Subject: Driverless pallet truck for our rental fleet

Hello,

We rent handling equipment to factories and warehouses, and customers now ask for an autonomous pallet truck. We would take 300 a year. Rented trucks get bumped, and ordinary fitters mend them in our depots.

They carry open-bottomed stillages of up to 1,000 kg, 1,200 mm wide and 1,200 mm deep, with a load centre of 600 mm. The fork openings are 100 mm high and run from 72.5 to 455 mm either side of the centre line. We need 60 mm of lift within 15 s, at least 0.9 m/s, and four hours of mixed work on a charge. With its load the truck must turn inside a 3.1 m circle. Floors are dry, dusty concrete, with ramps up to 4% and dips up to 8 mm.

To suit our vans and customers' aisles, it should be no more than 1,700 mm long, 1,100 mm wide, 1,250 mm high and 280 kg. It charges itself at our existing docks: 48 V, two flat contacts one above the other, 18 mm between centres, their middle 80 mm above the floor.

One person must be able to lift out the battery, so 15 kg at most. Changing tyres must not mean taking the body apart. People walk in the same aisles, so the truck has to meet ISO 3691-4.

We are aiming at a works cost of €14,000 each. As we understand it, you have your own sheet-metal, welding, machining and assembly shops, and regular suppliers for castings, forgings, mouldings, gears, springs, heat treatment, coating and electronics.

Regards,
Fleet purchasing

**Design reasoning**

## What the stillage puts on the wheels

I measure from the fork heel. The driven end stands 146 mm ahead of it and the load rollers 1,042 mm behind, a wheelbase of 1,188 mm. The heel guard's face is at 15 mm, so a load centre of 600 mm lies at 615 mm and puts 1,000 × (1,042 − 615)/1,188 = 359 kg on the driven end. My mass budget is 200 kg, but the pieces add up to about 227 kg, so I calculate with 227. That gives about 2.6 kN on each side in front and 3.4 kN on each side at the rollers.

Starting at 0.5 m/s² with 2% rolling resistance takes 1,227 × (0.5 + 0.196) = 854 N. A 4% ramp adds 481 N, so the worst start needs 1,335 N.

## Choosing the layout

| Question | Option | Verdict |
|---|---|---|
| Support | Counterbalanced | A 1,700 mm truck has 500 mm ahead of the heel. Ballast 450 mm ahead of it would be 1,000 × 600/450 = 1,333 kg. Out |
| | Rollers in the fork tips | Chosen |
| Steering | Fixed drive wheels, castors in the forks | A 74 mm roller leaves 11 mm under the fork's top plate, too little for a castor bearing. Out |
| | One steered wheel in the middle | Carries up to 5.3 kN, needs a steering motor and takes the battery's place. Out |
| | Two swivelling pods, two driven wheels each | 1.3 kN a wheel, no steering motor. Chosen |
| Lift | Hydraulic, swinging load rollers | The driven end must rise too, in the space the pods turn in. Out |
| | A screw and links in each fork | Only the fork's cap rises. Chosen |

The forks stand 754 mm apart between centres. This keeps them inside the openings, with 13 mm to spare outward, and puts the lift motors beside the pods.

## Two pods that steer themselves

Each wheel needs 1,335 × 0.065/4 = 21.7 N m. A 400 W servo gives 1.27 N m. A 10:1 gearbox and a 13:26 chain make 25.4 N m before losses, and I rate it at 22. At 3,000 rpm the 130 mm wheel runs at 150 rpm, or 1.02 m/s.

The difference between a pod's two wheels turns it, and their brakes hold it. A crossed roller bearing with a static rating of 29.5 kN carries each pod. A pod sweeps about 250 mm, and the front and rear walls stand 272 mm apart.

To turn about the load rollers, the pods swivel about 79°; their stops allow 100°. The furthest body corner then runs at a radius of 1.38 m.

## Keeping the wheels down in a dip

Four rigid supports would leave a pod hanging. Each pod therefore slides on two pillars and can drop 10 mm. Two 8.79 N/mm springs press it down with 510 N when seated. The empty truck presses back with about 640 N, so ride height stays fixed on a level floor.

In an 8 mm dip the springs still give 2 × 8.79 × 21 = 369 N, plus about 220 N of wheel and motor weight. At a friction of 0.5 that pod pulls 295 N and the other 677 N at its rating, against 854 N for a start on the level.

A dip can also lie under one wheel alone. Each pod rocks 4.2° either way, so a wheel can hang 112 × sin 4.2° = 8.2 mm below its neighbour; 3° would give only 5.9 mm. Rocking lifts the motors toward the yoke. Raised to tighten their chains, they would strike the tongue that carries the swivel's striker by 1.3 mm, so its underside is milled back 2.5 mm.

## Sixty millimetres of lift inside a fork

Each cap rises on four pairs of 104 mm links. A Tr24 × 5 screw pushes their lower ends along the fork base. Rollers on the body side of the heel plate stop the cap from following.

At the lowest link angle, 22°, 525 kg with the cap needs 5,150/tan 22° = 12.7 kN, or about 14.6 kN with friction in pins and rollers. At a thread friction of 0.15 the screw takes 14,600 × 10.75 × tan 13° = 36 N m. The same servo with a 40:1 gearbox is rated at 45 N m. A dry thread at 0.20 would use all of that, so the nut has a grease nipple under a plug in the cap. The thread locks itself.

The fork base is a 6.35 mm channel in S355. With the load shared by its four pairs of links, it is stressed most, on a level floor, at the second pair: (3,391 N × 618 mm − 1,288 N × 600 mm)/13,500 mm³ = 98 MPa. At the roller opening only two walls 42.5 mm high remain: 3,391 N × 92 mm/3,823 mm³ = 82 MPa. With one pod in a dip, the rollers on its side carry about 4.6 kN, and the first pair sees (4,600 N × 818 mm − 1,288 N × 1,200 mm)/13,500 mm³ = 164 MPa. Two rollers a fork share a rocking pair of plates.

The screw pushes on the heel plate while the rollers on its body side push the other way. It is 15.88 mm thick, with no weld on the strip between its slots.

## Pieces and how they are made

At 300 a year, casting tools for the frame would weigh on a €14,000 truck. I cut and weld plate instead, and use one servo type six times.

| Family | Material | Process | What it asks of the shape |
|---|---|---|---|
| Frame plates | S235; S355 at rear wall and heels | Laser, weld | Flat outlines; heel plates drilled before welding |
| Fork bases; caps | S355; S235 | Laser, bend | Open channels |
| Hood sides, deck | DC01, S235 | Laser, bend, weld | Few bends |
| Links, tandem plates | S355 | Laser, ream | Flat, through holes |
| Pins, lift rollers, pillars | 42CrMo4 | Turn, harden, grind | Plain diameters |
| Thrust blocks; axles and hubs | C45 | Mill; turn | Bearing seats in few holdings |
| Lift nut | Phosphor bronze | Turn | Bolted flange |
| Treads | TPU | Moulded on the hub | Keyed rim |
| Console | PC | Injection moulding | 1° draft, straight pull |
| Cable drums and trays | PA12 | Sintered powder | No tooling |

Servos, gearboxes, chains, bearings, battery, drives, scanners and the safety controller are bought.

## Cables that cross a swivel

Two flat motor cables, 3 × 13 mm, rise through each hollow hub. They roll in a loop between a drum and a fixed tray, so 200° of swivel never twists them. Leads between hood and frame plug in at a junction under the deck.

## Assembly and depot work

The welded frame takes the tandems from below. Each complete lift drops into its fork base, then its motor goes in. The pods go in from above, and their wheel units rise onto the pillars from below. Drives, wiring, arch, skirt and hood follow, then the battery, the front scanner and the hatch.

For new tyres the truck is jacked up, the servos are unplugged and two pillar screws a pod are removed. The wheel unit then comes down on a second jack, and the hood stays on. For the load rollers the fork is raised, and each tandem drops out once its clips and pivot are removed. The battery comes out through the hatch after twelve screws and the plugs of hatch, scanner and battery.

## Check against the brief

| Target | Verdict |
|---|---|
| 1,000 kg | Static strength met: 164 MPa at most in the fork bases, against a yield of 355. Fatigue at their welded roots must be worked out before release; the heel plate, estimated at 125 MPa, is to be tested |
| Stillage openings | Met: forks 91.5 mm high at their working low point |
| 60 mm in 15 s | Stroke met; its first 8.5 mm closes the gap in a 100 mm opening, so the stillage rises 51.5 mm; the buyer has yet to say if that is enough. 69 mm of nut travel at 6.25 mm/s takes 11 s; the slow last 5 mm is to be tested |
| 0.9 m/s | Met: 1.02 m/s |
| Four hours | Not shown: 960 Wh/240 W mean = 4.0 h, with no reserve for ageing. The battery must grow, for which 5 kg are left, and the mean draw is to be tested |
| 3.1 m circle | Met: 2.76 m |
| 4% ramps | Met: 22 N m rated against 21.7, with 45 for short peaks; a crest needs 11.9 mm, the lowered caps have 15 |
| 8 mm dips | Met at the drive wheels as drawn: a whole pod can drop 10 mm, and one wheel alone can hang 8.2 mm below its neighbour. A stop hole 0.1 mm too small would use up that margin, so its tolerance must be set. A load roller can hang only 5.2 mm, and its neighbour's tread must be checked for the whole load; with one pod in a dip on a ramp, the loaded truck starts more slowly |
| 1,700 × 1,100 × 1,250 mm | Met: 1,500 × 965 × 1,113 |
| 280 kg | Met: 200 budgeted, about 227 added up |
| Charging dock | Position and nominal voltage met: 48 V, bars 18 mm apart at 80 mm; polarity, charging voltage and current are to be asked of the buyer |
| Battery 15 kg | Met: 10 kg |
| Tyres | Met: body stays whole |
| Bumps, dust | Not shown: bump loads on skirt, arch and forks must be worked out, and grip and chain wear tested in dust |
| ISO 3691-4 | **Missed**: nothing looks ahead below 260 mm and there is no contact edge. Before release a safety scanner near the floor, at extra cost, must cover the full width of truck and load ahead and stop the truck before it reaches anyone, and fork-first travel must be guarded too. Where the scanner fits beside the charging block and the pods, how far ahead it must see, and what looks past the load in fork-first travel have still to be worked out; until then, closed zones only |
| €14,000 | Not costed: purchase prices and shop hours must be added up before release; served by plate work, the common servo and the absence of steering motors |

The model lacks the scanner near the floor and the guarding for fork-first travel. Other trade-offs are mine. The rollers do not steer, so a tight turn drags them about 8° off their rolling direction and wears the treads. The console's mould is spread over only 300 pieces a year. Long bent pieces have their edges broken by hand.

design.py (build123d, millimetres) builds the pieces and their assembly, and ends with product, the parts list, where each made piece names the folder of its shop programs. Its other words: bodies: what moves as one, the first standing still; joins: how the copies of a body hold; joints: a tree, each at 0 in the pose drawn; stops: copies that meet at the end of a range; loops: pins that close a linkage; couples: gears, screws, belts and cables; rolls: how it runs on the floor; springs: their two ends; cables: drawn only; order: each copy with the way it comes from, and how far; show: about six seconds of the product at work; along: threaded on before the wire is fixed; carries: the load of its use; yearly: how many are made in a year; spec: the ratings, loads, sizes and flows of such a product; drives: what moves each axis; tools: tool points with their payload. Part 1 of 4:

FILE: design.py
"""Driverless pallet truck for 1,000 kg: two sprung, swivelling two-wheel drive pods, two screw-lifted forks, lidar arch.

x runs across the truck, y along the forks from their heel, z up from the floor.
"""
import math

from build123d import *


# ---- Stock and standards
T2, T3, T35, T5, T6, T8, T10, T13, T16 = 1.9, 3.04, 3.42, 4.76, 6.35, 7.94, 9.53, 12.7, 15.88  # sheet and plate
CLEAR = {3: 3.4, 4: 4.5, 5: 5.5, 6: 6.6, 8: 9, 10: 11}  # clearance holes, ISO 273
SUNK = 2.24  # countersink over screw diameter, ISO 10642
RUN, PRESS, PIN_FIT = 0.03, 0.04, 0.03  # off a shaft that runs; on a shaft that is pressed in; off a dowel's hole
SEAT, SLIDE, TIGHT = 0.01, 0.015, 0.02  # on a turning journal, k5; off a standing axle, g6; off a bearing's seat in a hub, N7
CLIP_PLAY, PIN_END = 0.8, 4.5  # from what a pin grips to its clip, and to its end
CLIP = {9: (18.5, 1.1), 12: (23, 1.3)}  # DIN 6799, by groove: outside, thickness
KEY, KEY_SHAFT, KEY_HUB = 5, 3, 2.3  # DIN 6885 key on a 14 shaft: side, depth in shaft, depth in hub

# ---- Body
DECK_Z, SHELL_Z, SKIRT_Z, STEP_Z = 260, 101, (18, 100), 176
FRONT_Y, FRONT_X = -288.1, 362.7  # inside of the shell's flat front
CORNER_Y, SIDE_X, SIDE_Y = -250.6, 477.1, -145.6  # inside of its side, between the cut corners
REAR_X, CUT_Y = 399.3, -40  # behind its cut rear corners the shell runs on to the heel, as far as the pods need to swivel
HOOD_GAP, LEG_GAP = 4, 2  # hood and arch go over the welded frame with this much room, which slotted shims fill at their screws
HOOD_SHIM, LEG_SHIM = (25, 35, 6), (35, 35, 9)  # width, length, slot
STEP_Y, SKIRT_END = -161, -112
SHELL_R, SKIRT_R = 2, 4
EDGE_BREAK = 0.3  # on cut edges that a hand meets. It is drawn on the long bent pieces, which are brushed to it by hand; the others are tumbled or milled
FRONT_SCREWS = [(-349, 108), (349, 108)]
REAR_SCREWS = [(x, 200) for x in (-280, 0, 280)]
SKIRT_SCREWS = [(x, 40) for x in (-315, -140, 140, 315)]
LENS_FROM, LENS_END, LENS_H, LENS_DEEP = 50, -220, 20, 18  # starts so far along the cut corner, ends at this y
LENS_SCREWS = [(428, -256), (468, -232)]
PORT_Y, PORTS = -180, {"key": (170, 19, 40), "socket": (137, 16, 35), "reset": (113, 12, 25)}  # height, panel hole, depth with terminals
BUTTONS, BUTTON_D, BUTTON_DEEP = [(x, -209) for x in (-419, -374, 374, 419)], 22, 38  # M22 x 1 panel holes
DISPLAY_AT, DISPLAY, DISPLAY_RIM, DISPLAY_DEEP = (268, -213), (98, 70), 4, 14  # a 3.5 inch module, whose screen is 70 x 53
HATCH_Y, HATCH = -165, (260, 220)
HATCH_SCREWS = [(x, HATCH_Y + y) for x in (-119, 119) for y in (-99, 99)]
OPENING_X, OPENING_Y = (112, 126), (-264, -256, -73, -59)  # battery and brackets pass between the ears that take the hatch's screws
CONSOLE_X, CONSOLE_Y, CONSOLE_H, CONSOLE_CUT, CONSOLE_WALL, DRAFT = 70, (-170, -60), 45, 16, 3, 1
CONSOLE_SCREWS = [(-40, -127), (40, -127), (-50, -77), (50, -77)]
STOPS_AT = [(-48, -152), (48, -152)]  # the console reaches forward, so that a palm strikes the stops clear of the crossbar (ISO 13850)
STOP_D, AERIAL_AT = 16, (0, -92)
SCANNER_Y, SCANNER_Z, VISOR_R = -207, 217, 34.5
LIDAR_W, LIDAR_BASE, LIDAR_HEAD, LIDAR_BRIM, LIDAR_H = 76, 40, 52, 59, 86
LIDAR_SCREWS = [(x, y) for x in (-28, 28) for y in (-28, 28)]
CHARGE_Z, CHARGE, CHARGE_BAR, BAR_PITCH, BAR_PROUD = 80, (146, 42, 10), (80, 11, 9.5), 18, 2
CHARGE_SCREWS = [(x, z) for x in (-64, 64) for z in (-10, 10)]
BAR_SCREWS, BAR_THREAD, LUG_REACH = (-22, 22), 6, 9

# ---- Arch
TUBE, TUBE_WALL, TUBE_R = (20.637, 44.45), 1.9, 2.5
LEG_X, ARCH_Y, LEG_FOOT = 460.4, -110, 22  # inner face, front face and foot of a leg
KINK_Z, ARCH_Z, LEAN, ARCH_R, CROSSBAR_Z = 375, 1011, 10.3, 78, 355
ARCH_MID = ARCH_Y + TUBE[1] / 2
ARCH_BOLTS, ARCH_CABLE_Z, CABLE_HOLE, SMALL_CABLE_HOLE = (40, 160), 96, 14, 10
PLUG_Z, PLUG_D, BOLT_CAP = 819, 20, 16
TRAY_X, TRAY_L, TRAY_H, LIDAR_Y = 54, 100, 21, -159
ROD, HOOP_X, HOOP_L, HOOP_H, HOOP_R = 7.938, 44, 82, 98, 14

# ---- Frame
FRAME_Z, TOP_Z, FRAME_X = 18, 231, LEG_X - LEG_GAP
WALL_TOP, FRONT_IN, REAR_IN = TOP_Z - T8, FRONT_Y + T6, -T10
SHOULDER_X, SHOULDER_Y, SHOULDER_Z = 395, -126, 174  # the frame steps in under the shell's rear corners
BAY_X, SIDE_FRONT, SIDE_IN = 100, -232, FRAME_X - T8
PORT_NOTCH, PORT_WAY = (PORT_Y - 16, PORT_Y + 16, 100), (434, 180)  # key switch, socket and button come in with the hood outside this x and above this z, and then down into the notch
WEB_LINE = ((360, FRONT_IN), (SIDE_IN, SIDE_FRONT))  # a web, corner to corner, carries the right side plate round to the front wall under their way
HEEL_X, HEEL_IN, ROOT_WELD = 300, -T16, 5  # from here outward the rear wall is thick plate; a fillet of this leg runs round each fork base's root, inside and out
COVER_LEGS = (52, 103)  # closes the step behind each of the shell's rear corners, over the heel roller
BATTERY, BATTERY_Y, STRAP_Y = (192, 144, 180), -186, -153  # it stands before the crossbar, and the wiring behind it
BATTERY_Z = FRAME_Z + T5
BATTERY_SCREWS, BATTERY_POSTS, POST, BATTERY_DATA = (-70, 70), [(-70, 59), (-40, 59)], (14, 10), (-10, 62)
GRIP_WELL, GRIP_D = (110, 70, 44), 14  # the battery's handle lies flush in its lid
HAT_X, HAT_END, HAT_SCREW = BAY_X - 6, BAY_X + 13, BAY_X + 7  # hat brackets across the battery bay
STRAP_W, BRACKET_W = 24, 80
DRIVE_X, DRIVE_L, DRIVE_FOOT, DRIVE_NECK = 367, 156, 94, (84, 215)  # drive trays in the side bays; above this height they narrow, to clear the buttons
TRAY_SCREWS = [(-13, -32), (-13, 32)]
POWER_PLATE, POWER_SCREWS = (96, 26, 220), [(-86, 166), (86, 166), (22, 45)]  # on the rear wall
TERMINAL_WINDOW = (64, 38)
EAR, EAR_T = 10, 3  # mounting ears of the electrical units
UNITS = {"Travel drive": (130, 62, 32), "Lift drive": (100, 46, 28), "Converter": (80, 56, 26), "Contactor": (48, 40, 44), "Fuse holder": (96, 30, 28),
         "Wake fuse": (28, 26, 20), "Safety controller": (86, 45, 44), "Horn": (34, 30, 20), "Computer": (104, 90, 34)}
ON_TRAY = {"Travel drive": [(0, 182, 0)], "Lift drive": [(0, 122, 0)]}  # place and angle
ON_POWER_PLATE = {"Fuse holder": [(-36, 203, 0)], "Horn": [(65, 203, 0)], "Contactor": [(-40, 166, 0), (40, 166, 0)], "Safety controller": [(-43, 121, 0)],
                  "Wake fuse": [(24, 118, 90)], "Converter": [(66, 92, 90)]}
COMPUTER_AT = (-166, 75, 0)
BOARD, BOARD_AT, BOARD_T, STANDOFF = (100, 70), (-44, 62), 1.6, 10
BOARD_SCREWS = [(x, y) for x in (-45, 45) for y in (-30, 30)]
BOARD_PLUGS = {"left": (-28, 24), "computer": (8, 24), "right": (28, 24), "supply": (-30, -26), "horn": (-15, -26), "charge": (0, -26), "safety": (22, -26)}
PLUG_PITCH, PLUG, BOARD_PLUG_H = 12, (11, 11, 3), 5
TRUNKING, TRUNKING_WALL, TRUNKING_Y = (25, 16, 170), 1, -16  # the harness passes behind the pod plates
JUNCTION, JUNCTION_AT = (48, 24, 20), (50, -42)  # under the deck: every lead between hood and frame is plugged in here, at the hatch
HOOD_LANES, HOOD_SADDLES = (-34.5, -39.5, -44.5, -49.5), (120, 240)

# ---- Forks
FORK_X, FORK_L, FORK_W, FORK_Z = 377, 1200, 130, (15, 90)
TAPER, TIP_W, TIP_Z, CAP_R, HEEL_GAP = 100, 92, 34, 5, 1
LAMP_Y, EYE_Z, EYE_D, EYE_L, EYE_SUNK = 1140, 55, 18, 38, 0.5  # load lamp and tip sensor: M18 x 1 barrels, sunk out of the pallet's way
PALLET_EYES, EYE_LEAD_Y = [(128, 122), (-128, 122)], -52  # two more look out of the rear wall, and see the deck of a pallet that is fully home
CAP_IN = FORK_Z[1] - T5
BASE_W, BASE_Z, BASE_R, BASE_L, FLOOR_END, CHEEK_Z, CHEEK_R = 117, (17, 82.5), 10, 1075, 950, 40, 6  # it clears the crest of a 5 % ramp
GLIDE, GLIDES = (60, 30, 1), (120, 900)  # pads inside the cap's skirts, which lap the base's walls at every height
FLOOR_Z = BASE_Z[0] + T6
HEEL_GUARD, HEEL_GUARD_Y = (100, 67), 9

# ---- Lift
LINK_L, LINK_R, LINK_LOW, LINK_HIGH = 104, 10.5, 22, 79  # from steel stop to steel stop
OVERRUN, STROKE = 1.5, 60  # the fork works between its two sensors, from this far above the lower stop, and ends as far under the upper one
LINK_X, BAR_X = 25.5, 31  # middle of a link; inner face of slider bars and cap ribs
RIB_OUT = BAR_X + T13
PIN_D, PIN_HEAD, BUSH_D, BUSH_L = 12, (16, 2.5), 14, 10
RUNNER_D, RUNNER_L = 24, 40.4
STATIONS = [224 + 200 * k for k in range(4)]  # lower pins
LOW_Z = FLOOR_Z + RUNNER_D / 2
REACH, RISE = LINK_L * math.cos(math.radians(LINK_LOW)), LINK_L * math.sin(math.radians(LINK_LOW))
TRAVEL = REACH - LINK_L * math.cos(math.radians(LINK_HIGH))
LIFT = LINK_L * math.sin(math.radians(LINK_HIGH)) - RISE
CROSSHEAD_Y, CROSSHEAD_X = 96, 48  # the slider's bars butt against it, and it reaches past them for a 6 mm fillet on both sides of each
BAR_Y, BAR_Z, RIB_Y, RIB_Z, RIB_TAPER = (CROSSHEAD_Y + T13, 840), (25, 60), (-53, 938), (42, 62), (50, 86)
GUIDES, GUIDE_Z, GUIDE_PIN, GUIDE, GUIDE_PLAY = (374, 774), 41, 12, (61.4, 48, 30), 0.4
GUIDE_SCREWS = [(15, 15), (-15, -15)]
SCREW_Z, SCREW_D, LEAD, THREAD_Y = 54, 24, 5, (69, 208)  # Tr24 x 5
JOURNAL, TAPER_OD, TAPER_W, COLLAR, SEAL = 25, 47, 15, (32, 6), (40, 7)  # bearing 32005; seal 25 x 40 x 7
SCREW_NOSE, KEYWAY_END, UNDERCUT_END, SOCKET_END, UNDERCUT_D, RELIEF_D = -14, 14.5, 18.5, 19.5, 19.2, 18
THRUST, THRUST_FLOOR, THRUST_THREAD, COVER_THREAD = (60.325, 45.4), 10, 13, 10
THRUST_BORE, NOSE_HOLE, WELD_RELIEF = 41, 30, ROOT_WELD + 2  # the cup's shoulder leaves cone and cage free; a bevel clears the fork base's fillet
COVER_SHIM = 0.61  # leaves of 0.3, 0.38, 0.46 and 0.61 make up 0.61 to 1.07 in steps of 0.08: the pack is chosen for 0.02 to 0.10 of end play
THRUST_SCREWS, COVER_SCREWS = [(x, z) for x in (-21, 21) for z in (-19, 24)], [(x, z) for x in (-23.5, 23.5) for z in (-23.5, 23.5)]
NUT_D, NUT_L, NUT_FLANGE, NUT_CIRCLE = 36, 44, (58, 12), 48
NUT_FLOAT = 1  # on the nut's spigot and screw holes: it is set in line with the screw
NIPPLE_AT, NIPPLE_D, NIPPLE_THREAD, NIPPLE_SPOT = 23, 6, 5, 0.8  # along the nut's spigot; with the fork down it stands under a plug in the cap
RIB_SLOT, RIB_SLOT_X = (34, 151), (BAR_X - 1, BAR_X + 15)
TRACK_X, TRACK_W, TRACK_Z, TRACK_SCREWS = 56, 20, (50, 170), (146, 162)
MOUNT_SCREWS, MOUNT_Z, MOUNT_THREAD = [(-37, 25), (37, 25), (-18, 93), (18, 93)], (18, 101), 9
HEEL_D, HEEL_W, HEEL_Z, SLEEVE_D, SLEEVE_FOOT, SLEEVE_SPIGOT, HEEL_WASHER = 32, 15, 62, 16, (30, 2.5), 3, (25, 4)
HEEL_BORE, SLEEVE_BORE = SLEEVE_D + 2, 10.1
HEEL_Y = HEEL_IN - T5 - HEEL_D / 2
FLAG_Y, FLAG_Z = -70, (56, 68)  # a tongue on each rib's tail: a sensor switches when its edge crosses the middle of the sensor's face
SENSOR_Y, SENSOR_Z, SENSOR_GAP = -63, (FLAG_Z[0] + OVERRUN, FLAG_Z[1] + OVERRUN + STROKE), 1.8
SENSOR_EARS, SENSOR_FOOT, SENSOR_SET = (-14, 14), 6, 3  # slots in its foot set each sensor by this much up or down
FORK_LANE, SADDLES, SADDLE_DROP = 48.4, (200, 420, 640, 860, 1085), 2.9  # the fork's cable, under the cap
HEEL_LANE = (38, -33)  # it passes under the outer rib: x, and y of the clip

# ---- Tandems
TANDEM_Y, PIVOT_Z, PIVOT_D, ROLLER_PITCH, TANDEM_X = 1042, 55, 16, 100, 41
ROLLER_D, ROLLER_W, ROLLER_HUB, AXLE_D, AXLE_END = 74, 80, 60, 20, 16
ROLLER_BEARING, WHEEL_BEARING = (20, 47, 14, 28.6), (20, 42, 12, 27)  # 6204 and 6004: bore, outside, width, inner ring
PIVOT_BUSH = (18, 12, 24, 1)  # outside, length, flange, its thickness
SPACER_D, SPACER_BORE, BEARING_FLOAT = 25, 20.2, 0.2  # the spacer between two inner rings is this much longer than the hub's shoulder
ROCK, DOWEL = 3, 12
TANDEM_TOP, BRIDGE_L = 70, 56  # the bridge ties the base's two cheeks, and the tandem's plates stop against it
BRIDGE_Z = PIVOT_Z + (TANDEM_TOP - PIVOT_Z) / math.cos(math.radians(ROCK)) + BRIDGE_L / 2 * math.tan(math.radians(ROCK))

# ---- Pods
POD_X, POD_Y, SWIVEL = 224, -145.6, 100
WHEEL_D, WHEEL_W, WHEEL_X, WHEEL_HUB, CROWN = 130, 40, 36, 114, 0.5
BOSS, PILOT, SPROCKET_CIRCLE = (68, 16), (46, 4), 57  # the chain runs 3.9 or more from motor plate, servo and guard, for its connecting link (ISO 606: 3.3)
RIM_GROOVE, RIM_POCKET = (4, 1.5), (8, 3)  # width and depth: grooves key a tread to its hub sideways, and pockets against turning
WHEEL_KEYS, ROLLER_KEYS = (10, 12), (20, 6)  # from a face of the hub to its groove, and the number of pockets
AXLE_Z, AXLE_MID = WHEEL_D / 2, 25
BLOCK, BLOCK_Z, ROCKER_Z, ROCKER_STOP_X, ROCKER_STOP_HOLE = (66.675, 145), (45, 114.85), 95, 24, 15.5
POD_ROCK = 4.18  # where the stop's dowel meets the wall of that hole: one wheel can hang 8 below the other
DROOP, SEAT_Z = 10, 115  # on a level floor the carriers of the rocker's pin are seated at this height; springs push them this far down into a dip
STRUT_W, STRUT_EDGE, PILLAR_X, LEAD_IN = 53.975, 16, ROCKER_STOP_X, 0.5  # width of pillar block and carrier; their near edge and the pillar, from the spring
PILLAR_BLOCK, CARRIER = (25.4, 60), (34.925, 70)  # thickness, height
PILLAR_D, PILLAR_SEAT, PILLAR_THREAD, KNOCK_OUT, CARRIER_BUSH = 16, 40, 16, 8, (18, 20)
SPRING_D, SPRING_WIRE, SPRING_COILS, SPRING_FREE = 20, 2.8, 14, 85
SPRING_POCKET, SPRING_DEEP = 22, (52, 4)  # in the pillar block, and in the carrier
CHAIN_PITCH, CHAIN_ROLLER, CHAIN_LINKS, TEETH, TOOTH_W = 9.525, 6.35, 42, (26, 13), 5.3  # 06B-1
CHAIN_SPAN, CHAIN_SET, MOTOR_Y, MOUNT_X, CHEEK_Y = 105.31, (-1, 3), 31.5, 84, 62.5
MOTOR_Z = AXLE_Z + math.sqrt(CHAIN_SPAN**2 - MOTOR_Y**2)
CHAIN_X = WHEEL_X + WHEEL_W + BOSS[1] + TOOTH_W / 2
SERVO_W, SERVO_L, SERVO_SPIGOT, SERVO_CIRCLE, SHAFT_D, SERVO_SHAFT, SERVO_FLANGE = 60, 118, 50, 70, 14, 30, 8  # 60 mm servo flange, shaft 14 x 30
SERVO_BODY, SERVO_CAP, SERVO_PLUG, MOTOR_CABLE = 90, 44, (18, 11, 20), 10
GEAR_SPIGOT, GEAR_CIRCLE, TRAVEL_GEAR, LIFT_GEAR = 40, 52, (71, 10), (84, 40)  # 60 mm planetary gearboxes of one and two stages: length with adapter, ratio
GEAR_SHAFT, GEAR_SHOULDER, INPUT_DEEP = 35, 5, SERVO_SHAFT + 2
SERVO_KEY, GEAR_KEY, PINION_HUB = (17, 20), (20, 25), 27  # middle and length; diameter
RING_D, RING_OD, RING_W, RING_PITCH, RING_IN, RING_OUT, RING_SINK = 55, 120, 15, 85, 65, 105, 5.4
HUB_FLANGE, HUB_PILOT, HUB_NECK, HUB_BORE = (76, 3), (44, 4), (45, 9), 36
FLAT, FLAT_H = 3, 13  # the travel motors' flat cables stand on edge, and roll in a loop between a drum on the hub and the wall of a tray
DRUM_R, DRUM_BORE, DRUM_NOSE, DRUM_LIP = 22.5, 32, 7.5, 28
LOOP_R, LOOP_AT, LOOP_END, LOOP_WALL, LOOP_FLOOR, LOOP_GRIP = 87.5, 125, 190, 2, 1.2, 24  # the tray's wall; the loop's angle at rest, and the tray's end; the length that grips the cables
LOOP_SCREWS = [(16, 72), (-76, -22)]
YOKE_W, YOKE_IN, YOKE_R, YOKE_FOOT = 90, 74, 15, SEAT_Z + 8  # a fillet weld runs under each foot
TONGUE_STEP = (48, 2.5)  # from here outward the yoke's tongue is milled back underneath by this much, clear of the motors as they rock
PILLAR_Y = YOKE_IN + T10 + PILLAR_BLOCK[0] / 2
YOKE_TOP = TOP_Z - RING_W - HUB_FLANGE[1]
POD_PLATE, POD_HOLE, POD_WINDOW, STRUT_WINDOW = (180, 228), 92, (200, 178), (84, 222)
POD_BOLTS = [(x, y) for x in (-70, 70) for y in (-106, 106)]
STRIKER_R, STRIKER_D, BUFFER, BUFFER_BORE = 70, 10, (16, 14), 9.6  # the rubber is stretched onto its pin
BUFFER_ANGLE = SWIVEL + 2 * math.degrees(math.asin((STRIKER_D + BUFFER[0]) / 4 / STRIKER_R))
GUARD_R, GUARD_UP, GUARD_DEEP, GUARD_SPACER, AXLE_WASHER = 44, 40, 18.5, (16, 12), (24, 2)
READER_SCREWS = [(57, -9), (57, 9)]

X, Y, Z = Vector(1, 0, 0), Vector(0, 1, 0), Vector(0, 0, 1)
LOW = (Align.CENTER, Align.CENTER, Align.MIN)
HIGH = (Align.CENTER, Align.CENTER, Align.MAX)


# ---- Sketches and features that many pieces share
def circle_of(d, count, start=45, at=(0, 0)):
    turns = [math.radians(start + 360 * k / count) for k in range(count)]
    return [(at[0] + d / 2 * math.cos(a), at[1] + d / 2 * math.sin(a)) for a in turns]


def shifted(points, x=0, y=0):
    return [(p[0] + x, p[1] + y) for p in points]


def mirrored(points):
    """The right half of an outline, and its left half after it."""
    return points + [(-x, y) for x, y in reversed(points)]


def outline(points, r=0, plane=Plane.XY):
    area = sum(p[0] * q[1] - p[1] * q[0] for p, q in zip(points, points[1:] + points[:1]))
    with BuildSketch(plane) as shape:
        Polygon(*(points if area > 0 else points[::-1]), align=None)
        if r:
            fillet(shape.vertices(), r)
    return shape.sketch


def rounded(size, r, at=(0, 0), plane=Plane.XY):
    with BuildSketch(plane) as shape:
        with Locations(at):
            RectangleRounded(size[0], size[1], r)
    return shape.sketch


def beside(points, gap):
    """The line that runs gap to the right of a line of straights."""
    ways = [(Vector(q) - Vector(p)).normalized() for p, q in zip(points, points[1:])]
    sides = [Vector(w.Y, -w.X) for w in ways]
    moved = [Vector(p) + (a + b) * gap / (1 + a.dot(b)) for p, a, b in zip(points, sides[:1] + sides, sides + sides[-1:])]
    return [(p.X, p.Y) for p in moved]


def bent(points, t, r, plane=Plane.XY):
    """Section of bent sheet: one face runs along the points, the other t to their right; r is the inside radius."""
    other = beside(points, t)
    with BuildSketch(plane) as section:
        add(outline(points + other[::-1]))
        for k in range(1, len(points) - 1):
            left = (Vector(points[k]) - Vector(points[k - 1])).cross(Vector(points[k + 1]) - Vector(points[k])).Z > 0
            for corner, radius in ((points[k], r + t * (not left)), (other[k], r + t * left)):
                fillet(section.vertices().sort_by_distance(Vector(corner))[0], radius)
    return section.sketch


def flange(p, q, t, r, edge):
    """Folds a flange down from the edge p to q of a plate on z = 0. edge: its free outline, along p to q and in z."""
    way = (Vector(q) - Vector(p)).normalized()
    out = Vector(way.Y, -way.X)
    with BuildSketch(Plane(Vector(p) - Z * r, out, -way)) as bend:
        Circle(r + t)
        Circle(r, mode=Mode.SUBTRACT)
        Rectangle(r + t, r + t, align=Align.MIN, mode=Mode.INTERSECT)
    length = (Vector(q) - Vector(p)).length
    extrude(bend.sketch, length, dir=way)
    extrude(outline([(0, -r), *edge, (length, -r)], plane=Plane(Vector(p) + out * r, way, out)), t, dir=out)


def cut_edges(sheet, t):
    """Where the cut faces of a sheet meet its two sides."""
    def across(edge):
        return abs(edge.length - t) < 1e-3

    return [edge for face in sheet.faces() if any(map(across, face.edges())) for edge in face.edges() if not across(edge)]


def holes(points, d, plane=Plane.XY):
    with Locations(*[plane.location * Pos(*p) for p in points]):
        Hole(d / 2)


def sunk_holes(points, screw, plane, depth):
    with Locations(*[plane.location * Pos(*p) for p in points]):
        Cylinder(CLEAR[screw] / 2, depth, align=HIGH, mode=Mode.SUBTRACT)
        Cone(CLEAR[screw] / 2, SUNK * screw / 2, (SUNK * screw - CLEAR[screw]) / 2, align=HIGH, mode=Mode.SUBTRACT)


def blind_holes(points, d, depth, plane):
    with Locations(*[plane.location * Pos(*p) for p in points]):
        Cylinder(d / 2, depth, align=HIGH, mode=Mode.SUBTRACT)


def lead_ins(points, d, plane):
    with Locations(*[plane.location * Pos(*p) for p in points]):
        Cone(d / 2, d / 2 + LEAD_IN, LEAD_IN, align=HIGH, mode=Mode.SUBTRACT)


def window(sketch):
    extrude(sketch, 2000, both=True, mode=Mode.SUBTRACT)


def chamfered(profile):
    """Corners (r, z) of a turned section; a third number is a chamfer there."""
    points = []
    for before, p, after in zip(profile[-1:] + profile, profile, profile[1:] + profile[:1]):
        corner = Vector(p[:2])
        cuts = [corner + (Vector(q[:2]) - corner).normalized() * p[2] for q in (before, after)] if len(p) > 2 else [corner]
        points += [(round(c.X, 4), round(c.Y, 4)) for c in cuts]
    return points


def turned(profile):
    revolve(outline(chamfered(profile), plane=Plane.XZ), Axis.Z)


def ring(bore, d, z0, z1, edge=0):
    """Section of a plain ring."""
    ease = (edge,) if edge else ()
    return [(bore / 2, z0, *ease), (d / 2, z0, *ease), (d / 2, z1, *ease), (bore / 2, z1, *ease)]


def clip_groove(d, groove, z):
    width = CLIP[groove][1] + 0.05
    return [(d / 2, z), (groove / 2, z), (groove / 2, z + width), (d / 2, z + width)]


def keyway(z0, z1):
    with Locations((0, 0, z0)):
        Box(SHAFT_D / 2 + KEY_HUB, KEY, z1 - z0, align=(Align.MIN, Align.CENTER, Align.MIN), mode=Mode.SUBTRACT)


def ears(name, at):
    """The two screw holes of an electrical unit."""
    return circle_of(UNITS[name][0] + EAR, 2, at[2], at)


def aim(at, way, across=None):
    way = Vector(way)
    return Location(Plane(at, across or (Y if abs(way.X) > 0.9 else X), way))


def facing(y):
    """Place of a plate drawn in x and z, with its rear face at y."""
    return aim((0, y, 0), -Y)


def sideways(x):
    """Place of a plate drawn in y and z, with its left face at x."""
    return aim((x, 0, 0), X)


# ---- Frame: laser-cut plates, MIG welded
GEARBOX_BOLTS, THRUST_BOLTS = circle_of(GEAR_CIRCLE, 4, at=(0, SCREW_Z)), shifted(THRUST_SCREWS, 0, SCREW_Z)
HAT_SCREWS = [(x, y) for y in (STRAP_Y, SCANNER_Y - 25, SCANNER_Y + 25) for x in (-HAT_SCREW, HAT_SCREW)]
TRAY_FIXINGS = [(s * (DRIVE_X + x), POD_Y + s * y) for s in (1, -1) for x, y in TRAY_SCREWS]
POD_FIXINGS = [p for s in (1, -1) for p in shifted(POD_BOLTS, s * POD_X, POD_Y)]
SENSOR_SCREWS = [(SENSOR_Y, z + e) for z in SENSOR_Z for e in SENSOR_EARS]
TRACK_FIXINGS = [(s * TRACK_X, z) for s in (1, -1) for z in TRACK_SCREWS]


def make_rear_wall():
    with BuildPart() as wall:
        extrude(outline(mirrored([(HEEL_X, FRAME_Z), (HEEL_X, WALL_TOP)])), T10)
        holes(REAR_SCREWS + POWER_SCREWS, 5)
        holes(PALLET_EYES, EYE_D)
    return wall.part


def heel_plate(side):
    """The end of the rear wall, flush with its outside. No weld lies on the strip between the rib slots, which the lift's thrust bends,
    and the plate reaches down past the fork base as a land for the root's fillet."""
    foot, x, inside = BASE_Z[0] - WELD_RELIEF, side * FORK_X, Plane.XY.offset(T16)
    rim = [(HEEL_X, FRAME_Z), (HEEL_X + 12, foot), (FRAME_X, foot), (FRAME_X, SHOULDER_Z), (SHOULDER_X, SHOULDER_Z), (SHOULDER_X, WALL_TOP), (HEEL_X, WALL_TOP)]
    with BuildPart() as plate:
        extrude(outline([(side * u, z) for u, z in rim]), T16)
        for s in (1, -1):
            window(rounded((RIB_SLOT_X[1] - RIB_SLOT_X[0], RIB_SLOT[1] - RIB_SLOT[0]), 4, (x + s * sum(RIB_SLOT_X) / 2, sum(RIB_SLOT) / 2)))
        holes([(x, SCREW_Z)], NOSE_HOLE)
        sunk_holes(shifted(THRUST_BOLTS, x), 6, inside, T16)
        blind_holes(shifted(MOUNT_SCREWS + TRACK_FIXINGS, x), 6, MOUNT_THREAD, inside)
    return plate.part


def make_right_heel_plate():
    return heel_plate(1)


def make_left_heel_plate():
    return heel_plate(-1)


def make_front_wall():
    with BuildPart() as wall:
        extrude(outline(mirrored([(360, FRAME_Z), (360, WALL_TOP)])), T6)
        for x in (POD_X, -POD_X):
            window(rounded((160, 80), 15, (x, 162)))
        window(rounded(TERMINAL_WINDOW, 6, (0, CHARGE_Z)))
        holes(FRONT_SCREWS + shifted(CHARGE_SCREWS, 0, CHARGE_Z), 5)
        holes(SKIRT_SCREWS, 4)
    return wall.part


def side_plate(front):
    """front: the corners of its upper front edge."""
    with BuildPart() as plate:
        extrude(outline([(SIDE_FRONT, FRAME_Z), (HEEL_IN, FRAME_Z), (HEEL_IN, SHOULDER_Z), (SHOULDER_Y, SHOULDER_Z), (SHOULDER_Y, WALL_TOP), *front]), T8)
        holes([(HEEL_Y, HEEL_Z)], 20)  # for the heel roller's screw
        holes([(ARCH_MID, z) for z in ARCH_BOLTS], 8)
        holes(SENSOR_SCREWS, 3)
    return plate.part


def make_right_side_plate():
    fore, aft, floor = PORT_NOTCH
    with BuildPart() as plate:
        add(side_plate([(aft, WALL_TOP), (aft, floor + 8), (aft - 8, floor), (fore + 8, floor), (fore, floor + 8), (fore, PORT_WAY[1]), (SIDE_FRONT, PORT_WAY[1])]))
        holes([(ARCH_MID, ARCH_CABLE_Z)], CABLE_HOLE)
    return plate.part


def make_left_side_plate():
    with BuildPart() as plate:
        add(side_plate([(SIDE_FRONT, WALL_TOP)]))
        holes(ears("Computer", COMPUTER_AT), 4)
    return plate.part


def make_bulkhead():
    with BuildPart() as plate:
        extrude(outline([(FRONT_IN, FRAME_Z), (REAR_IN, FRAME_Z), (REAR_IN, WALL_TOP), (FRONT_IN, WALL_TOP)]), T6)
        window(rounded((120, 181), 20, (POD_Y, 115.5)))  # the servos' tails and the chain guards swing through it, also at full droop
        holes([(EYE_LEAD_Y, PALLET_EYES[0][1])], SMALL_CABLE_HOLE)
    return plate.part


def make_battery_floor():
    with BuildPart() as plate:
        extrude(outline(mirrored([(BAY_X, FRONT_IN), (BAY_X, REAR_IN)])), T5)
        window(rounded((120, 20), 6, (0, -45)))  # air comes in under the power plate
    return plate.part


def make_corner_shelf():
    """It keeps 3 clear of the hood."""
    with BuildPart() as shelf:
        extrude(outline([(335, FRONT_IN), (372, FRONT_IN), (474, -248.3), (474, -216), (FRAME_X, -216), (FRAME_X, SIDE_FRONT), (425, SIDE_FRONT), (380, -258), (335, -258)]), T6)
        holes(LENS_SCREWS, 4)
    return shelf.part


WEB_WAY = (Vector(WEB_LINE[1]) - Vector(WEB_LINE[0])).normalized()


def make_corner_web():
    """It stands on the right shelf; x runs along it from the front wall."""
    length, step = math.dist(*WEB_LINE), (PORT_WAY[0] - T6 / 2 - WEB_LINE[0][0]) / WEB_WAY.X
    with BuildPart() as web:
        extrude(outline([(0, SHELL_Z + T6), (length, SHELL_Z + T6), (length, PORT_WAY[1]), (step, PORT_WAY[1]), (step, WALL_TOP), (0, WALL_TOP)]), T6)
    return web.part


def make_corner_cover():
    """Its origin lies in the corner between side plate and heel plate."""
    with BuildPart() as cover:
        extrude(outline([(0, 0), (-COVER_LEGS[0], 0), (-COVER_LEGS[0], -38), (-5, -COVER_LEGS[1]), (0, -COVER_LEGS[1])]), T35)
    return cover.part


def make_top_plate():
    """The right side bay is open outward at the front, where the hood's fittings pass."""
    rim = [(355, FRONT_Y + 1), (FRAME_X, -252), (FRAME_X, SHOULDER_Y), (SHOULDER_X, CUT_Y), (SHOULDER_X, -1)]
    bay = [(361, -230), (446, -230), (446, -130), (410, -78), (384, -64), (361, -64)]
    with BuildPart() as plate:
        extrude(outline(mirrored(rim)), T8)
        window(rounded((2 * BAY_X, 261), 4, (0, -141.5)))
        for s in (1, -1):
            window(rounded(POD_WINDOW, 10, (s * POD_X, POD_Y)))
            window(rounded(STRUT_WINDOW, 4, (s * POD_X, POD_Y)))  # the pillar blocks pass here
            window(outline([(s * x, y) for x, y in bay], 5))
        window(outline([(PORT_WAY[0], FRONT_Y), (SIDE_X, FRONT_Y), (SIDE_X, PORT_NOTCH[1]), (PORT_WAY[0], PORT_NOTCH[1])]))
        holes(POD_FIXINGS, 6)
        holes(HAT_SCREWS + TRAY_FIXINGS, 5)
    return plate.part


GUIDE_FIXINGS = [p for y in GUIDES for p in shifted(GUIDE_SCREWS, 0, y)]


def make_fork_base(edge=EDGE_BREAK):
    x = BASE_W / 2 - T6
    with BuildPart() as base:
        extrude(bent([(-x, BASE_Z[1]), (-x, FLOOR_Z), (x, FLOOR_Z), (x, BASE_Z[1])], T6, BASE_R, Plane.XZ), BASE_L, dir=Y)
        window(outline([(FLOOR_END, 0), (FORK_L, 0), (FORK_L, CHEEK_Z), (FLOOR_END, CHEEK_Z)], CHEEK_R, Plane.YZ))  # the tandem's opening
        if edge:
            chamfer(cut_edges(base, T6), edge)
        holes([(TANDEM_Y, PIVOT_Z)], PIVOT_D, Plane.YZ)
        sunk_holes([(x, -y) for x, y in GUIDE_FIXINGS], 8, Plane((0, 0, BASE_Z[0]), X, -Z), T6)
    return base.part


def make_tandem_bridge():
    with BuildPart() as bridge:
        Box(BASE_W - 2 * T6, BRIDGE_L, T6, align=LOW)
    return bridge.part


# ---- Fork caps
def make_fork_cap(edge=EDGE_BREAK):
    x = FORK_W / 2 - T5
    with BuildPart() as cap:
        extrude(bent([(x, FORK_Z[0]), (x, CAP_IN), (-x, CAP_IN), (-x, FORK_Z[0])], T5, CAP_R, Plane.XZ.offset(-HEEL_GAP)), FORK_L - TAPER - HEEL_GAP, dir=Y)
        for side in (1, -1):  # room for the base's weld
            with Locations((side * FORK_W / 2, 0, 0)):
                Box(2 * (T5 + CAP_R + 2), 16, 200, mode=Mode.SUBTRACT)
        if edge:
            chamfer(cut_edges(cap, T5), edge)
        holes([(0, CROSSHEAD_Y + NIPPLE_AT)], EYE_D)  # grease plug
    return cap.part


FOLD = CAP_R + T5
NOSE_TURN = math.atan2((FORK_W - TIP_W) / 2, TAPER)
NOSE_ROOT = (FORK_W / 2 - FOLD / math.cos(NOSE_TURN), 0)
NOSE_TIP = (NOSE_ROOT[0] - (TAPER - FOLD) * math.tan(NOSE_TURN), TAPER - FOLD)


def make_fork_nose():
    """Its origin lies under the top, on the seam with the cap."""
    side, heel, tip = math.dist(NOSE_ROOT, NOSE_TIP), FORK_Z[0] - CAP_IN, TIP_Z - CAP_IN
    a, b, c, d = mirrored([NOSE_ROOT, NOSE_TIP])
    drop, lap = -CAP_R - 2, 3.5  # under their bends the flanges reach on to close the corners
    with BuildPart() as nose:
        extrude(outline([a, b, c, d]), T5)
        flange(a, b, T5, CAP_R, [(0, heel), (side + lap, tip), (side + lap, drop), (side, drop)])
        flange(c, d, T5, CAP_R, [(0, drop), (-lap, drop), (-lap, tip), (side, heel)])
        flange(b, c, T5, CAP_R, [(0, drop), (-lap, drop), (-lap, tip), (2 * b[0] + lap, tip), (2 * b[0] + lap, drop), (2 * b[0], drop)])
        holes([(0, LAMP_Y - FORK_L + TAPER)], EYE_D)
        holes([(0, EYE_Z - CAP_IN)], EYE_D, Plane.XZ)
    return nose.part


UPPER_PINS = [(y + REACH, LOW_Z + RISE) for y in STATIONS]
LOWER_PINS = [(y, LOW_Z) for y in STATIONS]


def make_cap_rib():
    """The right one of a fork; the heel sleeve's spigot sits in its outer face."""
    flag = [(RIB_Y[0], FLAG_Z[1]), (FLAG_Y, FLAG_Z[1]), (FLAG_Y, FLAG_Z[0]), (RIB_Y[0], FLAG_Z[0])]
    with BuildPart() as rib:
        extrude(outline([(RIB_Y[0] + 8, RIB_Z[0]), *zip(RIB_TAPER, RIB_Z), (RIB_Y[1], RIB_Z[1]), (RIB_Y[1], CAP_IN), (RIB_Y[0], CAP_IN), *flag, (RIB_Y[0], RIB_Z[0] + 8)]), T13)
        holes(UPPER_PINS, PIN_D)
        holes([(HEEL_Y, HEEL_Z)], 10)
        blind_holes([(HEEL_Y, HEEL_Z)], SLEEVE_D, SLEEVE_SPIGOT + 0.5, Plane.XY.offset(T13))
    return rib.part


def make_left_cap_rib():
    with BuildPart() as rib:
        add(mirror(make_cap_rib(), Plane.XY.offset(T13 / 2), mode=Mode.PRIVATE))
    return rib.part


def make_heel_guard():
    """It stands on the cap, stops the pallet, and keeps fingers out of the rib slots."""
    x, z = HEEL_GUARD[0] / 2, HEEL_GUARD[1]
    with BuildPart() as guard:
        extrude(outline(mirrored([(x, 0), (x, z)])), T6)
        fillet(guard.edges().filter_by(Axis.Z).group_by(Axis.Y)[-1], 4)
    return guard.part


# ---- Lift
def make_slider_bar():
    with BuildPart() as bar:
        with BuildSketch():
            with Locations((BAR_Y[0], BAR_Z[0])):
                Rectangle(BAR_Y[1] - BAR_Y[0], BAR_Z[1] - BAR_Z[0], align=Align.MIN)
        extrude(amount=T10)
        fillet(bar.edges().filter_by(Axis.Z).group_by(Axis.X)[-1], 3)
        with BuildSketch():  # the slots' ends are the lift's last stops, beyond its sensors
            with Locations(*[(y - TRAVEL / 2, GUIDE_Z) for y in GUIDES]):
                SlotOverall(TRAVEL + GUIDE_PIN, GUIDE_PIN + GUIDE_PLAY)
        extrude(amount=T10, mode=Mode.SUBTRACT)
        holes(LOWER_PINS, PIN_D)
    return bar.part


CROSSHEAD = mirrored([(CROSSHEAD_X - 4, -28), (CROSSHEAD_X, -24), (CROSSHEAD_X, BAR_Z[1] - SCREW_Z), (BAR_X, BAR_Z[1] - SCREW_Z),
                      (BAR_X - 2, RIB_Z[1] - SCREW_Z), (BAR_X - 2, 22), (BAR_X - 8, 28)])


def make_crosshead():
    with BuildPart() as head:
        extrude(outline(CROSSHEAD), T13)
        holes([(0, 0)], NUT_D + NUT_FLOAT)
        holes(circle_of(NUT_CIRCLE, 4), 5)
    return head.part


def make_lift_link():
    with BuildPart() as link:
        with BuildSketch():
            with Locations((LINK_L / 2, 0)):
                SlotCenterToCenter(LINK_L, 2 * LINK_R)
        extrude(amount=T10)
        holes([(0, 0), (LINK_L, 0)], BUSH_D)
    return link.part


def pin_profile(d, grip, head, groove, stock=0):
    """A headed pin that grips from z = 0, with its clip's groove."""
    d, end = d - RUN + 2 * stock, grip + PIN_END
    return [(0, -head[1]), (head[0] / 2, -head[1], 0.5), (head[0] / 2, 0), (d / 2, 0), *clip_groove(d, groove, grip + CLIP_PLAY), (d / 2, end, 0.6 + stock), (0, end)]


LONG_GRIP, SHORT_GRIP, ROCKER_GRIP = 2 * (BAR_X + T10), RIB_OUT - LINK_X + BUSH_L / 2, 2 * (YOKE_IN + CARRIER[0])
ROCKER_HEAD = (20, 3)


def make_lower_pin():
    with BuildPart() as pin:
        turned(pin_profile(PIN_D, LONG_GRIP, PIN_HEAD, 9))
    return pin.part


def make_upper_pin():
    with BuildPart() as pin:
        turned(pin_profile(PIN_D, SHORT_GRIP, PIN_HEAD, 9))
    return pin.part


RUNNER = ring(BUSH_D, RUNNER_D, 0, RUNNER_L, 0.5)


def make_slider_roller():
    with BuildPart() as roller:
        turned(RUNNER)
    return roller.part


def make_guide_block():
    with BuildPart() as block:
        Box(*GUIDE, align=LOW)
        holes([(0, GUIDE_Z - FLOOR_Z)], GUIDE_PIN - PIN_FIT, Plane.YZ)
        holes(GUIDE_SCREWS, 8)
    return block.part


BEARING_DEEP, CUP_END = THRUST[1] - THRUST_FLOOR, THRUST_FLOOR + 2 * TAPER_W + COLLAR[1]  # the outer cup stands proud of the block
COVER_Y, COLLAR_Y = THRUST[1] + COVER_SHIM, (THRUST_FLOOR + TAPER_W, CUP_END - TAPER_W)
JOURNAL_END, JOURNAL_R = CUP_END + 15, (JOURNAL + SEAT) / 2


def lift_screw(stock=0):
    r = JOURNAL_R + stock
    return [(0, SOCKET_END), (SHAFT_D / 2, SOCKET_END), (SHAFT_D / 2, SCREW_NOSE, 0.5), (r, SCREW_NOSE, 0.5 + stock), (r, COLLAR_Y[0]),
            (COLLAR[0] / 2, COLLAR_Y[0]), (COLLAR[0] / 2, COLLAR_Y[1]), (r, COLLAR_Y[1]), (r, JOURNAL_END - 1.5 - 3 * stock), (SCREW_D / 2, JOURNAL_END),
            (RELIEF_D / 2, JOURNAL_END), (RELIEF_D / 2, THREAD_Y[0]), (SCREW_D / 2, THREAD_Y[0]), (SCREW_D / 2, THREAD_Y[1], 2.5), (0, THREAD_Y[1])]


def make_lift_screw():
    with BuildPart() as screw:
        turned(lift_screw())
        blind_holes([(0, 0)], UNDERCUT_D, UNDERCUT_END - KEYWAY_END, Plane.XY.offset(UNDERCUT_END))  # the keyway's tool runs out here
        keyway(SCREW_NOSE, KEYWAY_END)
    return screw.part


def nut_profile(bore):
    return [(bore / 2, -NUT_FLANGE[1]), (NUT_FLANGE[0] / 2, -NUT_FLANGE[1], 0.5), (NUT_FLANGE[0] / 2, 0), (NUT_D / 2, 0),
            (NUT_D / 2, NUT_L - NUT_FLANGE[1], 1), (bore / 2, NUT_L - NUT_FLANGE[1])]


NIPPLE_SEAT = Plane((NUT_D / 2 - NIPPLE_SPOT, 0, NIPPLE_AT), Z, X)


def make_lift_nut():
    with BuildPart() as nut:
        turned(nut_profile(SCREW_D))
        holes(circle_of(NUT_CIRCLE, 4), 5 + NUT_FLOAT)
        blind_holes([(0, 0)], 10, 2, NIPPLE_SEAT.offset(2))
        blind_holes([(0, 0)], NIPPLE_D, NUT_D / 4, NIPPLE_SEAT)
    return nut.part


def make_thrust_block():
    """The face on the heel plate is z = 0, and y looks up."""
    front = Plane.XY.offset(THRUST[1])
    with BuildPart() as block:
        Box(THRUST[0], THRUST[0], THRUST[1], align=LOW)
        chamfer(block.edges().filter_by(Axis.X).group_by(Axis.Z)[0].sort_by(Axis.Y)[0], WELD_RELIEF)
        blind_holes([(0, 0)], TAPER_OD, BEARING_DEEP, front)
        holes([(0, 0)], THRUST_BORE)
        with Locations(front):
            Cone(TAPER_OD / 2, TAPER_OD / 2 + 0.5, 0.5, align=HIGH, mode=Mode.SUBTRACT)
        blind_holes(THRUST_SCREWS, 6, THRUST_THREAD, Plane.XY.offset(THRUST_THREAD))
        blind_holes(COVER_SCREWS, 5, COVER_THREAD, front)
    return block.part


def make_seal_cover():
    """It bears on the outer cup; the seal sits at its far end, clear of cone and cage."""
    with BuildPart() as cover:
        extrude(rounded((60, 60), 3), T13)
        holes([(0, 0)], SEAL[0])
        holes(COVER_SCREWS, CLEAR[5])
    return cover.part

def make_cover_shim():
    with BuildPart() as shim:
        extrude(rounded((60, 60), 3), COVER_SHIM)
        holes([(0, 0)], TAPER_OD + 0.5)
        holes(COVER_SCREWS, CLEAR[5])
    return shim.part


def make_gearbox_plate():
    """An upturned T: its foot passes under the rib slots."""
    with BuildPart() as plate:
        extrude(outline(mirrored([(44, MOUNT_Z[0]), (44, RIB_SLOT[0] - 1), (BAR_X - 2, RIB_SLOT[0] - 1), (BAR_X - 2, MOUNT_Z[1])]), 3), T5)
        holes([(0, SCREW_Z)], GEAR_SPIGOT)
        sunk_holes(GEARBOX_BOLTS, 5, Plane((0, 0, 0), -X, -Z), T5)
        holes(MOUNT_SCREWS, CLEAR[6])
    return plate.part


def make_heel_track():
    with BuildPart() as track:
        extrude(rounded((TRACK_W, TRACK_Z[1] - TRACK_Z[0]), 3, (0, sum(TRACK_Z) / 2)), T5)
        holes([(0, z) for z in TRACK_SCREWS], CLEAR[6])
    return track.part


HEEL_ROLLER = ring(HEEL_BORE, HEEL_D, 0, HEEL_W, 0.5)
HEEL_PLAY = 0.3
SLEEVE_L = SLEEVE_FOOT[1] + HEEL_W + 2 * HEEL_PLAY


def heel_sleeve(stock=0):
    """Its spigot takes the roller's shear into the rib, and its wide foot the moment."""
    r, (foot, t) = (SLEEVE_D - RUN) / 2 + stock, SLEEVE_FOOT
    return [(SLEEVE_BORE / 2, -SLEEVE_SPIGOT), (r, -SLEEVE_SPIGOT, 0.4 + stock), (r, 0), (foot / 2, 0, 0.5), (foot / 2, t), (r, t), (r, SLEEVE_L, 0.4 + stock), (SLEEVE_BORE / 2, SLEEVE_L)]


def make_heel_roller():
    with BuildPart() as roller:
        turned(HEEL_ROLLER)
    return roller.part


def make_heel_sleeve():
    with BuildPart() as sleeve:
        turned(heel_sleeve())
    return sleeve.part


# ---- Tandems
ROLLER_AXLES = [(s * ROLLER_PITCH / 2, ROLLER_D / 2) for s in (-1, 1)]


def make_tandem_plate():
    with BuildPart() as plate:
        extrude(outline(mirrored([(ROLLER_PITCH / 2 + 17, 20), (ROLLER_PITCH / 2 + 17, 50), (BRIDGE_L / 2 + 6, TANDEM_TOP)]), 12), T10)
        holes([(0, PIVOT_Z)], PIVOT_BUSH[0])
        holes(ROLLER_AXLES, AXLE_END)
    return plate.part


def symmetric(half):
    """A turned section from its upper half, which runs outward from the middle."""
    return [(p[0], -p[1], *p[2:]) for p in reversed(half)] + half


ROLLER_AXLE = symmetric([((AXLE_D - SLIDE) / 2, TANDEM_X, 0.4), ((AXLE_END + PRESS) / 2, TANDEM_X), ((AXLE_END + PRESS) / 2, TANDEM_X + 9, 0.6), (0, TANDEM_X + 9)])
PIVOT_CLIP_X = TANDEM_X + T10 + PIVOT_BUSH[3] - PIVOT_BUSH[1] - CLIP_PLAY - CLIP[12][1]


def tandem_pivot(stock=0):
    d = PIVOT_D - RUN + 2 * stock
    return symmetric([*clip_groove(d, 12, PIVOT_CLIP_X), (d / 2, BASE_W / 2, 0.8 + stock), (0, BASE_W / 2)])


def make_roller_axle():
    with BuildPart() as axle:
        turned(ROLLER_AXLE)
    return axle.part


def make_tandem_pivot():
    with BuildPart() as pin:
        turned(tandem_pivot())
    return pin.part


def seats(bearing, near, far, end):
    """The bore of a hub, from its far end down: two bearing seats, N7, and the shoulder between them."""
    r, low, high = (bearing[1] - TIGHT) / 2, near + bearing[2], far - bearing[2] - BEARING_FLOAT
    return [(r, end, 0.5), (r, high), (r - 3, high), (r - 3, low), (r, low), (r, near, 0.5)]


def rim_grooves(width, keys):
    return [(z - RIM_GROOVE[0] / 2, z + RIM_GROOVE[0] / 2) for z in (keys[0], width - keys[0])]


def keyed_rim(d, width, keys):
    """The outside of a hub, with its two grooves."""
    r, floor = d / 2, d / 2 - RIM_GROOVE[1]
    return [(r, 0), *[p for a, b in rim_grooves(width, keys) for p in ((r, a), (floor, a), (floor, b), (r, b))], (r, width)]


def rim_pockets(d, width, keys):
    """The mouths of the pockets round the middle of a rim."""
    return [Plane((x, y, width / 2), Z, (x, y, 0)) for x, y in circle_of(d, keys[1], 180 / keys[1])]


def pockets(mouths, mode):
    with Locations(*mouths):
        Cylinder(RIM_POCKET[0] / 2, RIM_POCKET[1], align=HIGH, mode=mode)


ROLLER_RIM, WHEEL_RIM = (ROLLER_HUB, ROLLER_W, ROLLER_KEYS), (WHEEL_HUB, WHEEL_W, WHEEL_KEYS)
ROLLER_CORE = [*keyed_rim(*ROLLER_RIM), *seats(ROLLER_BEARING, 0, ROLLER_W, ROLLER_W)]
BOSS_END = WHEEL_W + BOSS[1]
WHEEL_CORE = [*keyed_rim(*WHEEL_RIM), (BOSS[0] / 2, WHEEL_W), (BOSS[0] / 2, BOSS_END, 0.5), ((PILOT[0] - RUN) / 2, BOSS_END),
              ((PILOT[0] - RUN) / 2, BOSS_END + PILOT[1], 0.5), *seats(WHEEL_BEARING, 0, BOSS_END, BOSS_END + PILOT[1])]
SPROCKET_THREAD = 10
ROLLER_SPACER, WHEEL_SPACER = [ring(SPACER_BORE, SPACER_D, bearing[2], width - bearing[2], 0.3) for bearing, width in ((ROLLER_BEARING, ROLLER_W), (WHEEL_BEARING, BOSS_END))]


def make_roller_spacer():
    with BuildPart() as spacer:
        turned(ROLLER_SPACER)
    return spacer.part


def make_wheel_spacer():
    with BuildPart() as spacer:
        turned(WHEEL_SPACER)
    return spacer.part


def make_roller_hub():
    with BuildPart() as hub:
        turned(ROLLER_CORE)
        pockets(rim_pockets(*ROLLER_RIM), Mode.SUBTRACT)
    return hub.part


def tread(d, rim):
    """A crowned polyurethane tread, which draws from its middle to both sides. It fills the grooves and pockets of the blasted and primed rim."""
    width = rim[1]
    turned([(d / 2 - CROWN, 0, 1), (d / 2, width / 2), (d / 2 - CROWN, width, 1), *keyed_rim(*rim)[::-1]])
    pockets(rim_pockets(*rim), Mode.ADD)


def make_roller_tyre():
    with BuildPart() as tyre:
        tread(ROLLER_D, ROLLER_RIM)
    return tyre.part


# ---- Pods
def make_wheel_hub():
    with BuildPart() as hub:
        turned(WHEEL_CORE)
        pockets(rim_pockets(*WHEEL_RIM), Mode.SUBTRACT)
        blind_holes(circle_of(SPROCKET_CIRCLE, 4), 5, SPROCKET_THREAD, Plane.XY.offset(BOSS_END))
    return hub.part


def make_wheel_tyre():
    with BuildPart() as tyre:
        tread(WHEEL_D, WHEEL_RIM)
    return tyre.part


AXLE_HALF, AXLE_THREAD = WHEEL_X + BOSS_END - 0.5, 18  # the end screw clamps inner rings and spacer against the axle's shoulder
WHEEL_AXLE = symmetric([((AXLE_MID + PRESS) / 2, WHEEL_X, 0.5), ((AXLE_D - SLIDE) / 2, WHEEL_X), ((AXLE_D - SLIDE) / 2, AXLE_HALF, 0.6), (0, AXLE_HALF)])


def make_wheel_axle():
    with BuildPart() as axle:
        turned(WHEEL_AXLE)
        for way in (Z, -Z):
            blind_holes([(0, 0)], 8, AXLE_THREAD, Plane(way * AXLE_HALF, X, way))
    return axle.part


ROCKER_STOP_DEEP = 16
ROCKER_STOPS = [Plane((s * ROCKER_STOP_X, 0, ROCKER_Z), X, -s * Y) for s in (1, -1)]


def make_axle_block():
    """Its origin lies on the floor, under the swivel."""
    with BuildPart() as block:
        with Locations((0, 0, BLOCK_Z[0])):
            Box(*BLOCK, BLOCK_Z[1] - BLOCK_Z[0], align=LOW)
        holes([(0, AXLE_Z)], AXLE_MID, Plane.YZ)
        holes([(0, ROCKER_Z)], PIVOT_BUSH[0], Plane.XZ)
        for end in ROCKER_STOPS:
            blind_holes([(0, 0)], DOWEL - PIN_FIT, ROCKER_STOP_DEEP, end.offset(BLOCK[1] / 2))
    return block.part


def make_pod_cheek():
    with BuildPart() as cheek:
        extrude(outline([(-33, BLOCK_Z[1]), (33, BLOCK_Z[1]), (MOUNT_X, 128), (MOUNT_X, 196), (MOUNT_X - 16, 196), (-33, 142)]), T10)
    return cheek.part


MOTOR_PLATE, FLANGE_SCREWS = (2 * (CHEEK_Y - MOTOR_Y), 64), circle_of(SERVO_CIRCLE, 4)


def chain_slot(at, width):
    with BuildSketch() as slot:
        with Locations((at[0], at[1] + sum(CHAIN_SET) / 2)):
            SlotCenterToCenter(CHAIN_SET[1] - CHAIN_SET[0], width, rotation=90)
    return slot.sketch


def make_motor_plate():
    """The gearmotor is raised in its slots to take up 2 % of the chain; all four screws lie clear of the strands."""
    with BuildPart() as plate:
        with Locations((0, 1)):
            Box(*MOTOR_PLATE, T6, align=LOW)
        window(chain_slot((0, 0), GEAR_SPIGOT + 0.4))
        for at in FLANGE_SCREWS:
            window(chain_slot(at, CLEAR[5]))
    return plate.part


def make_chain_guard():
    """A tray over the wheel's sprocket, open toward the pinion, which lies along x."""
    rim = [(GUARD_UP, GUARD_R), *circle_of(2 * GUARD_R / math.cos(math.pi / 8), 8, 112.5)[:4], (GUARD_UP, -GUARD_R)]
    with BuildPart() as guard:
        extrude(outline(rim), T2)
        for p, q in zip(rim, rim[1:]):
            relief = (Vector(q) - Vector(p)).normalized() * 1.5
            flange(Vector(p) + relief, Vector(q) - relief, T2, SHELL_R, [(0, -GUARD_DEEP), (math.dist(p, q) - 2 * relief.length, -GUARD_DEEP)])
        holes([(0, 0)], CLEAR[8])
    return guard.part


def make_rocker_pin():
    with BuildPart() as pin:
        turned(pin_profile(PIVOT_D, ROCKER_GRIP, ROCKER_HEAD, 12))
    return pin.part


YOKE_SCREWS, RING_SCREWS = circle_of(RING_IN, 8, 22.5), circle_of(RING_OUT, 8, 22.5)
BUFFERS = [circle_of(2 * STRIKER_R, 1, s * BUFFER_ANGLE)[0] for s in (1, -1)]
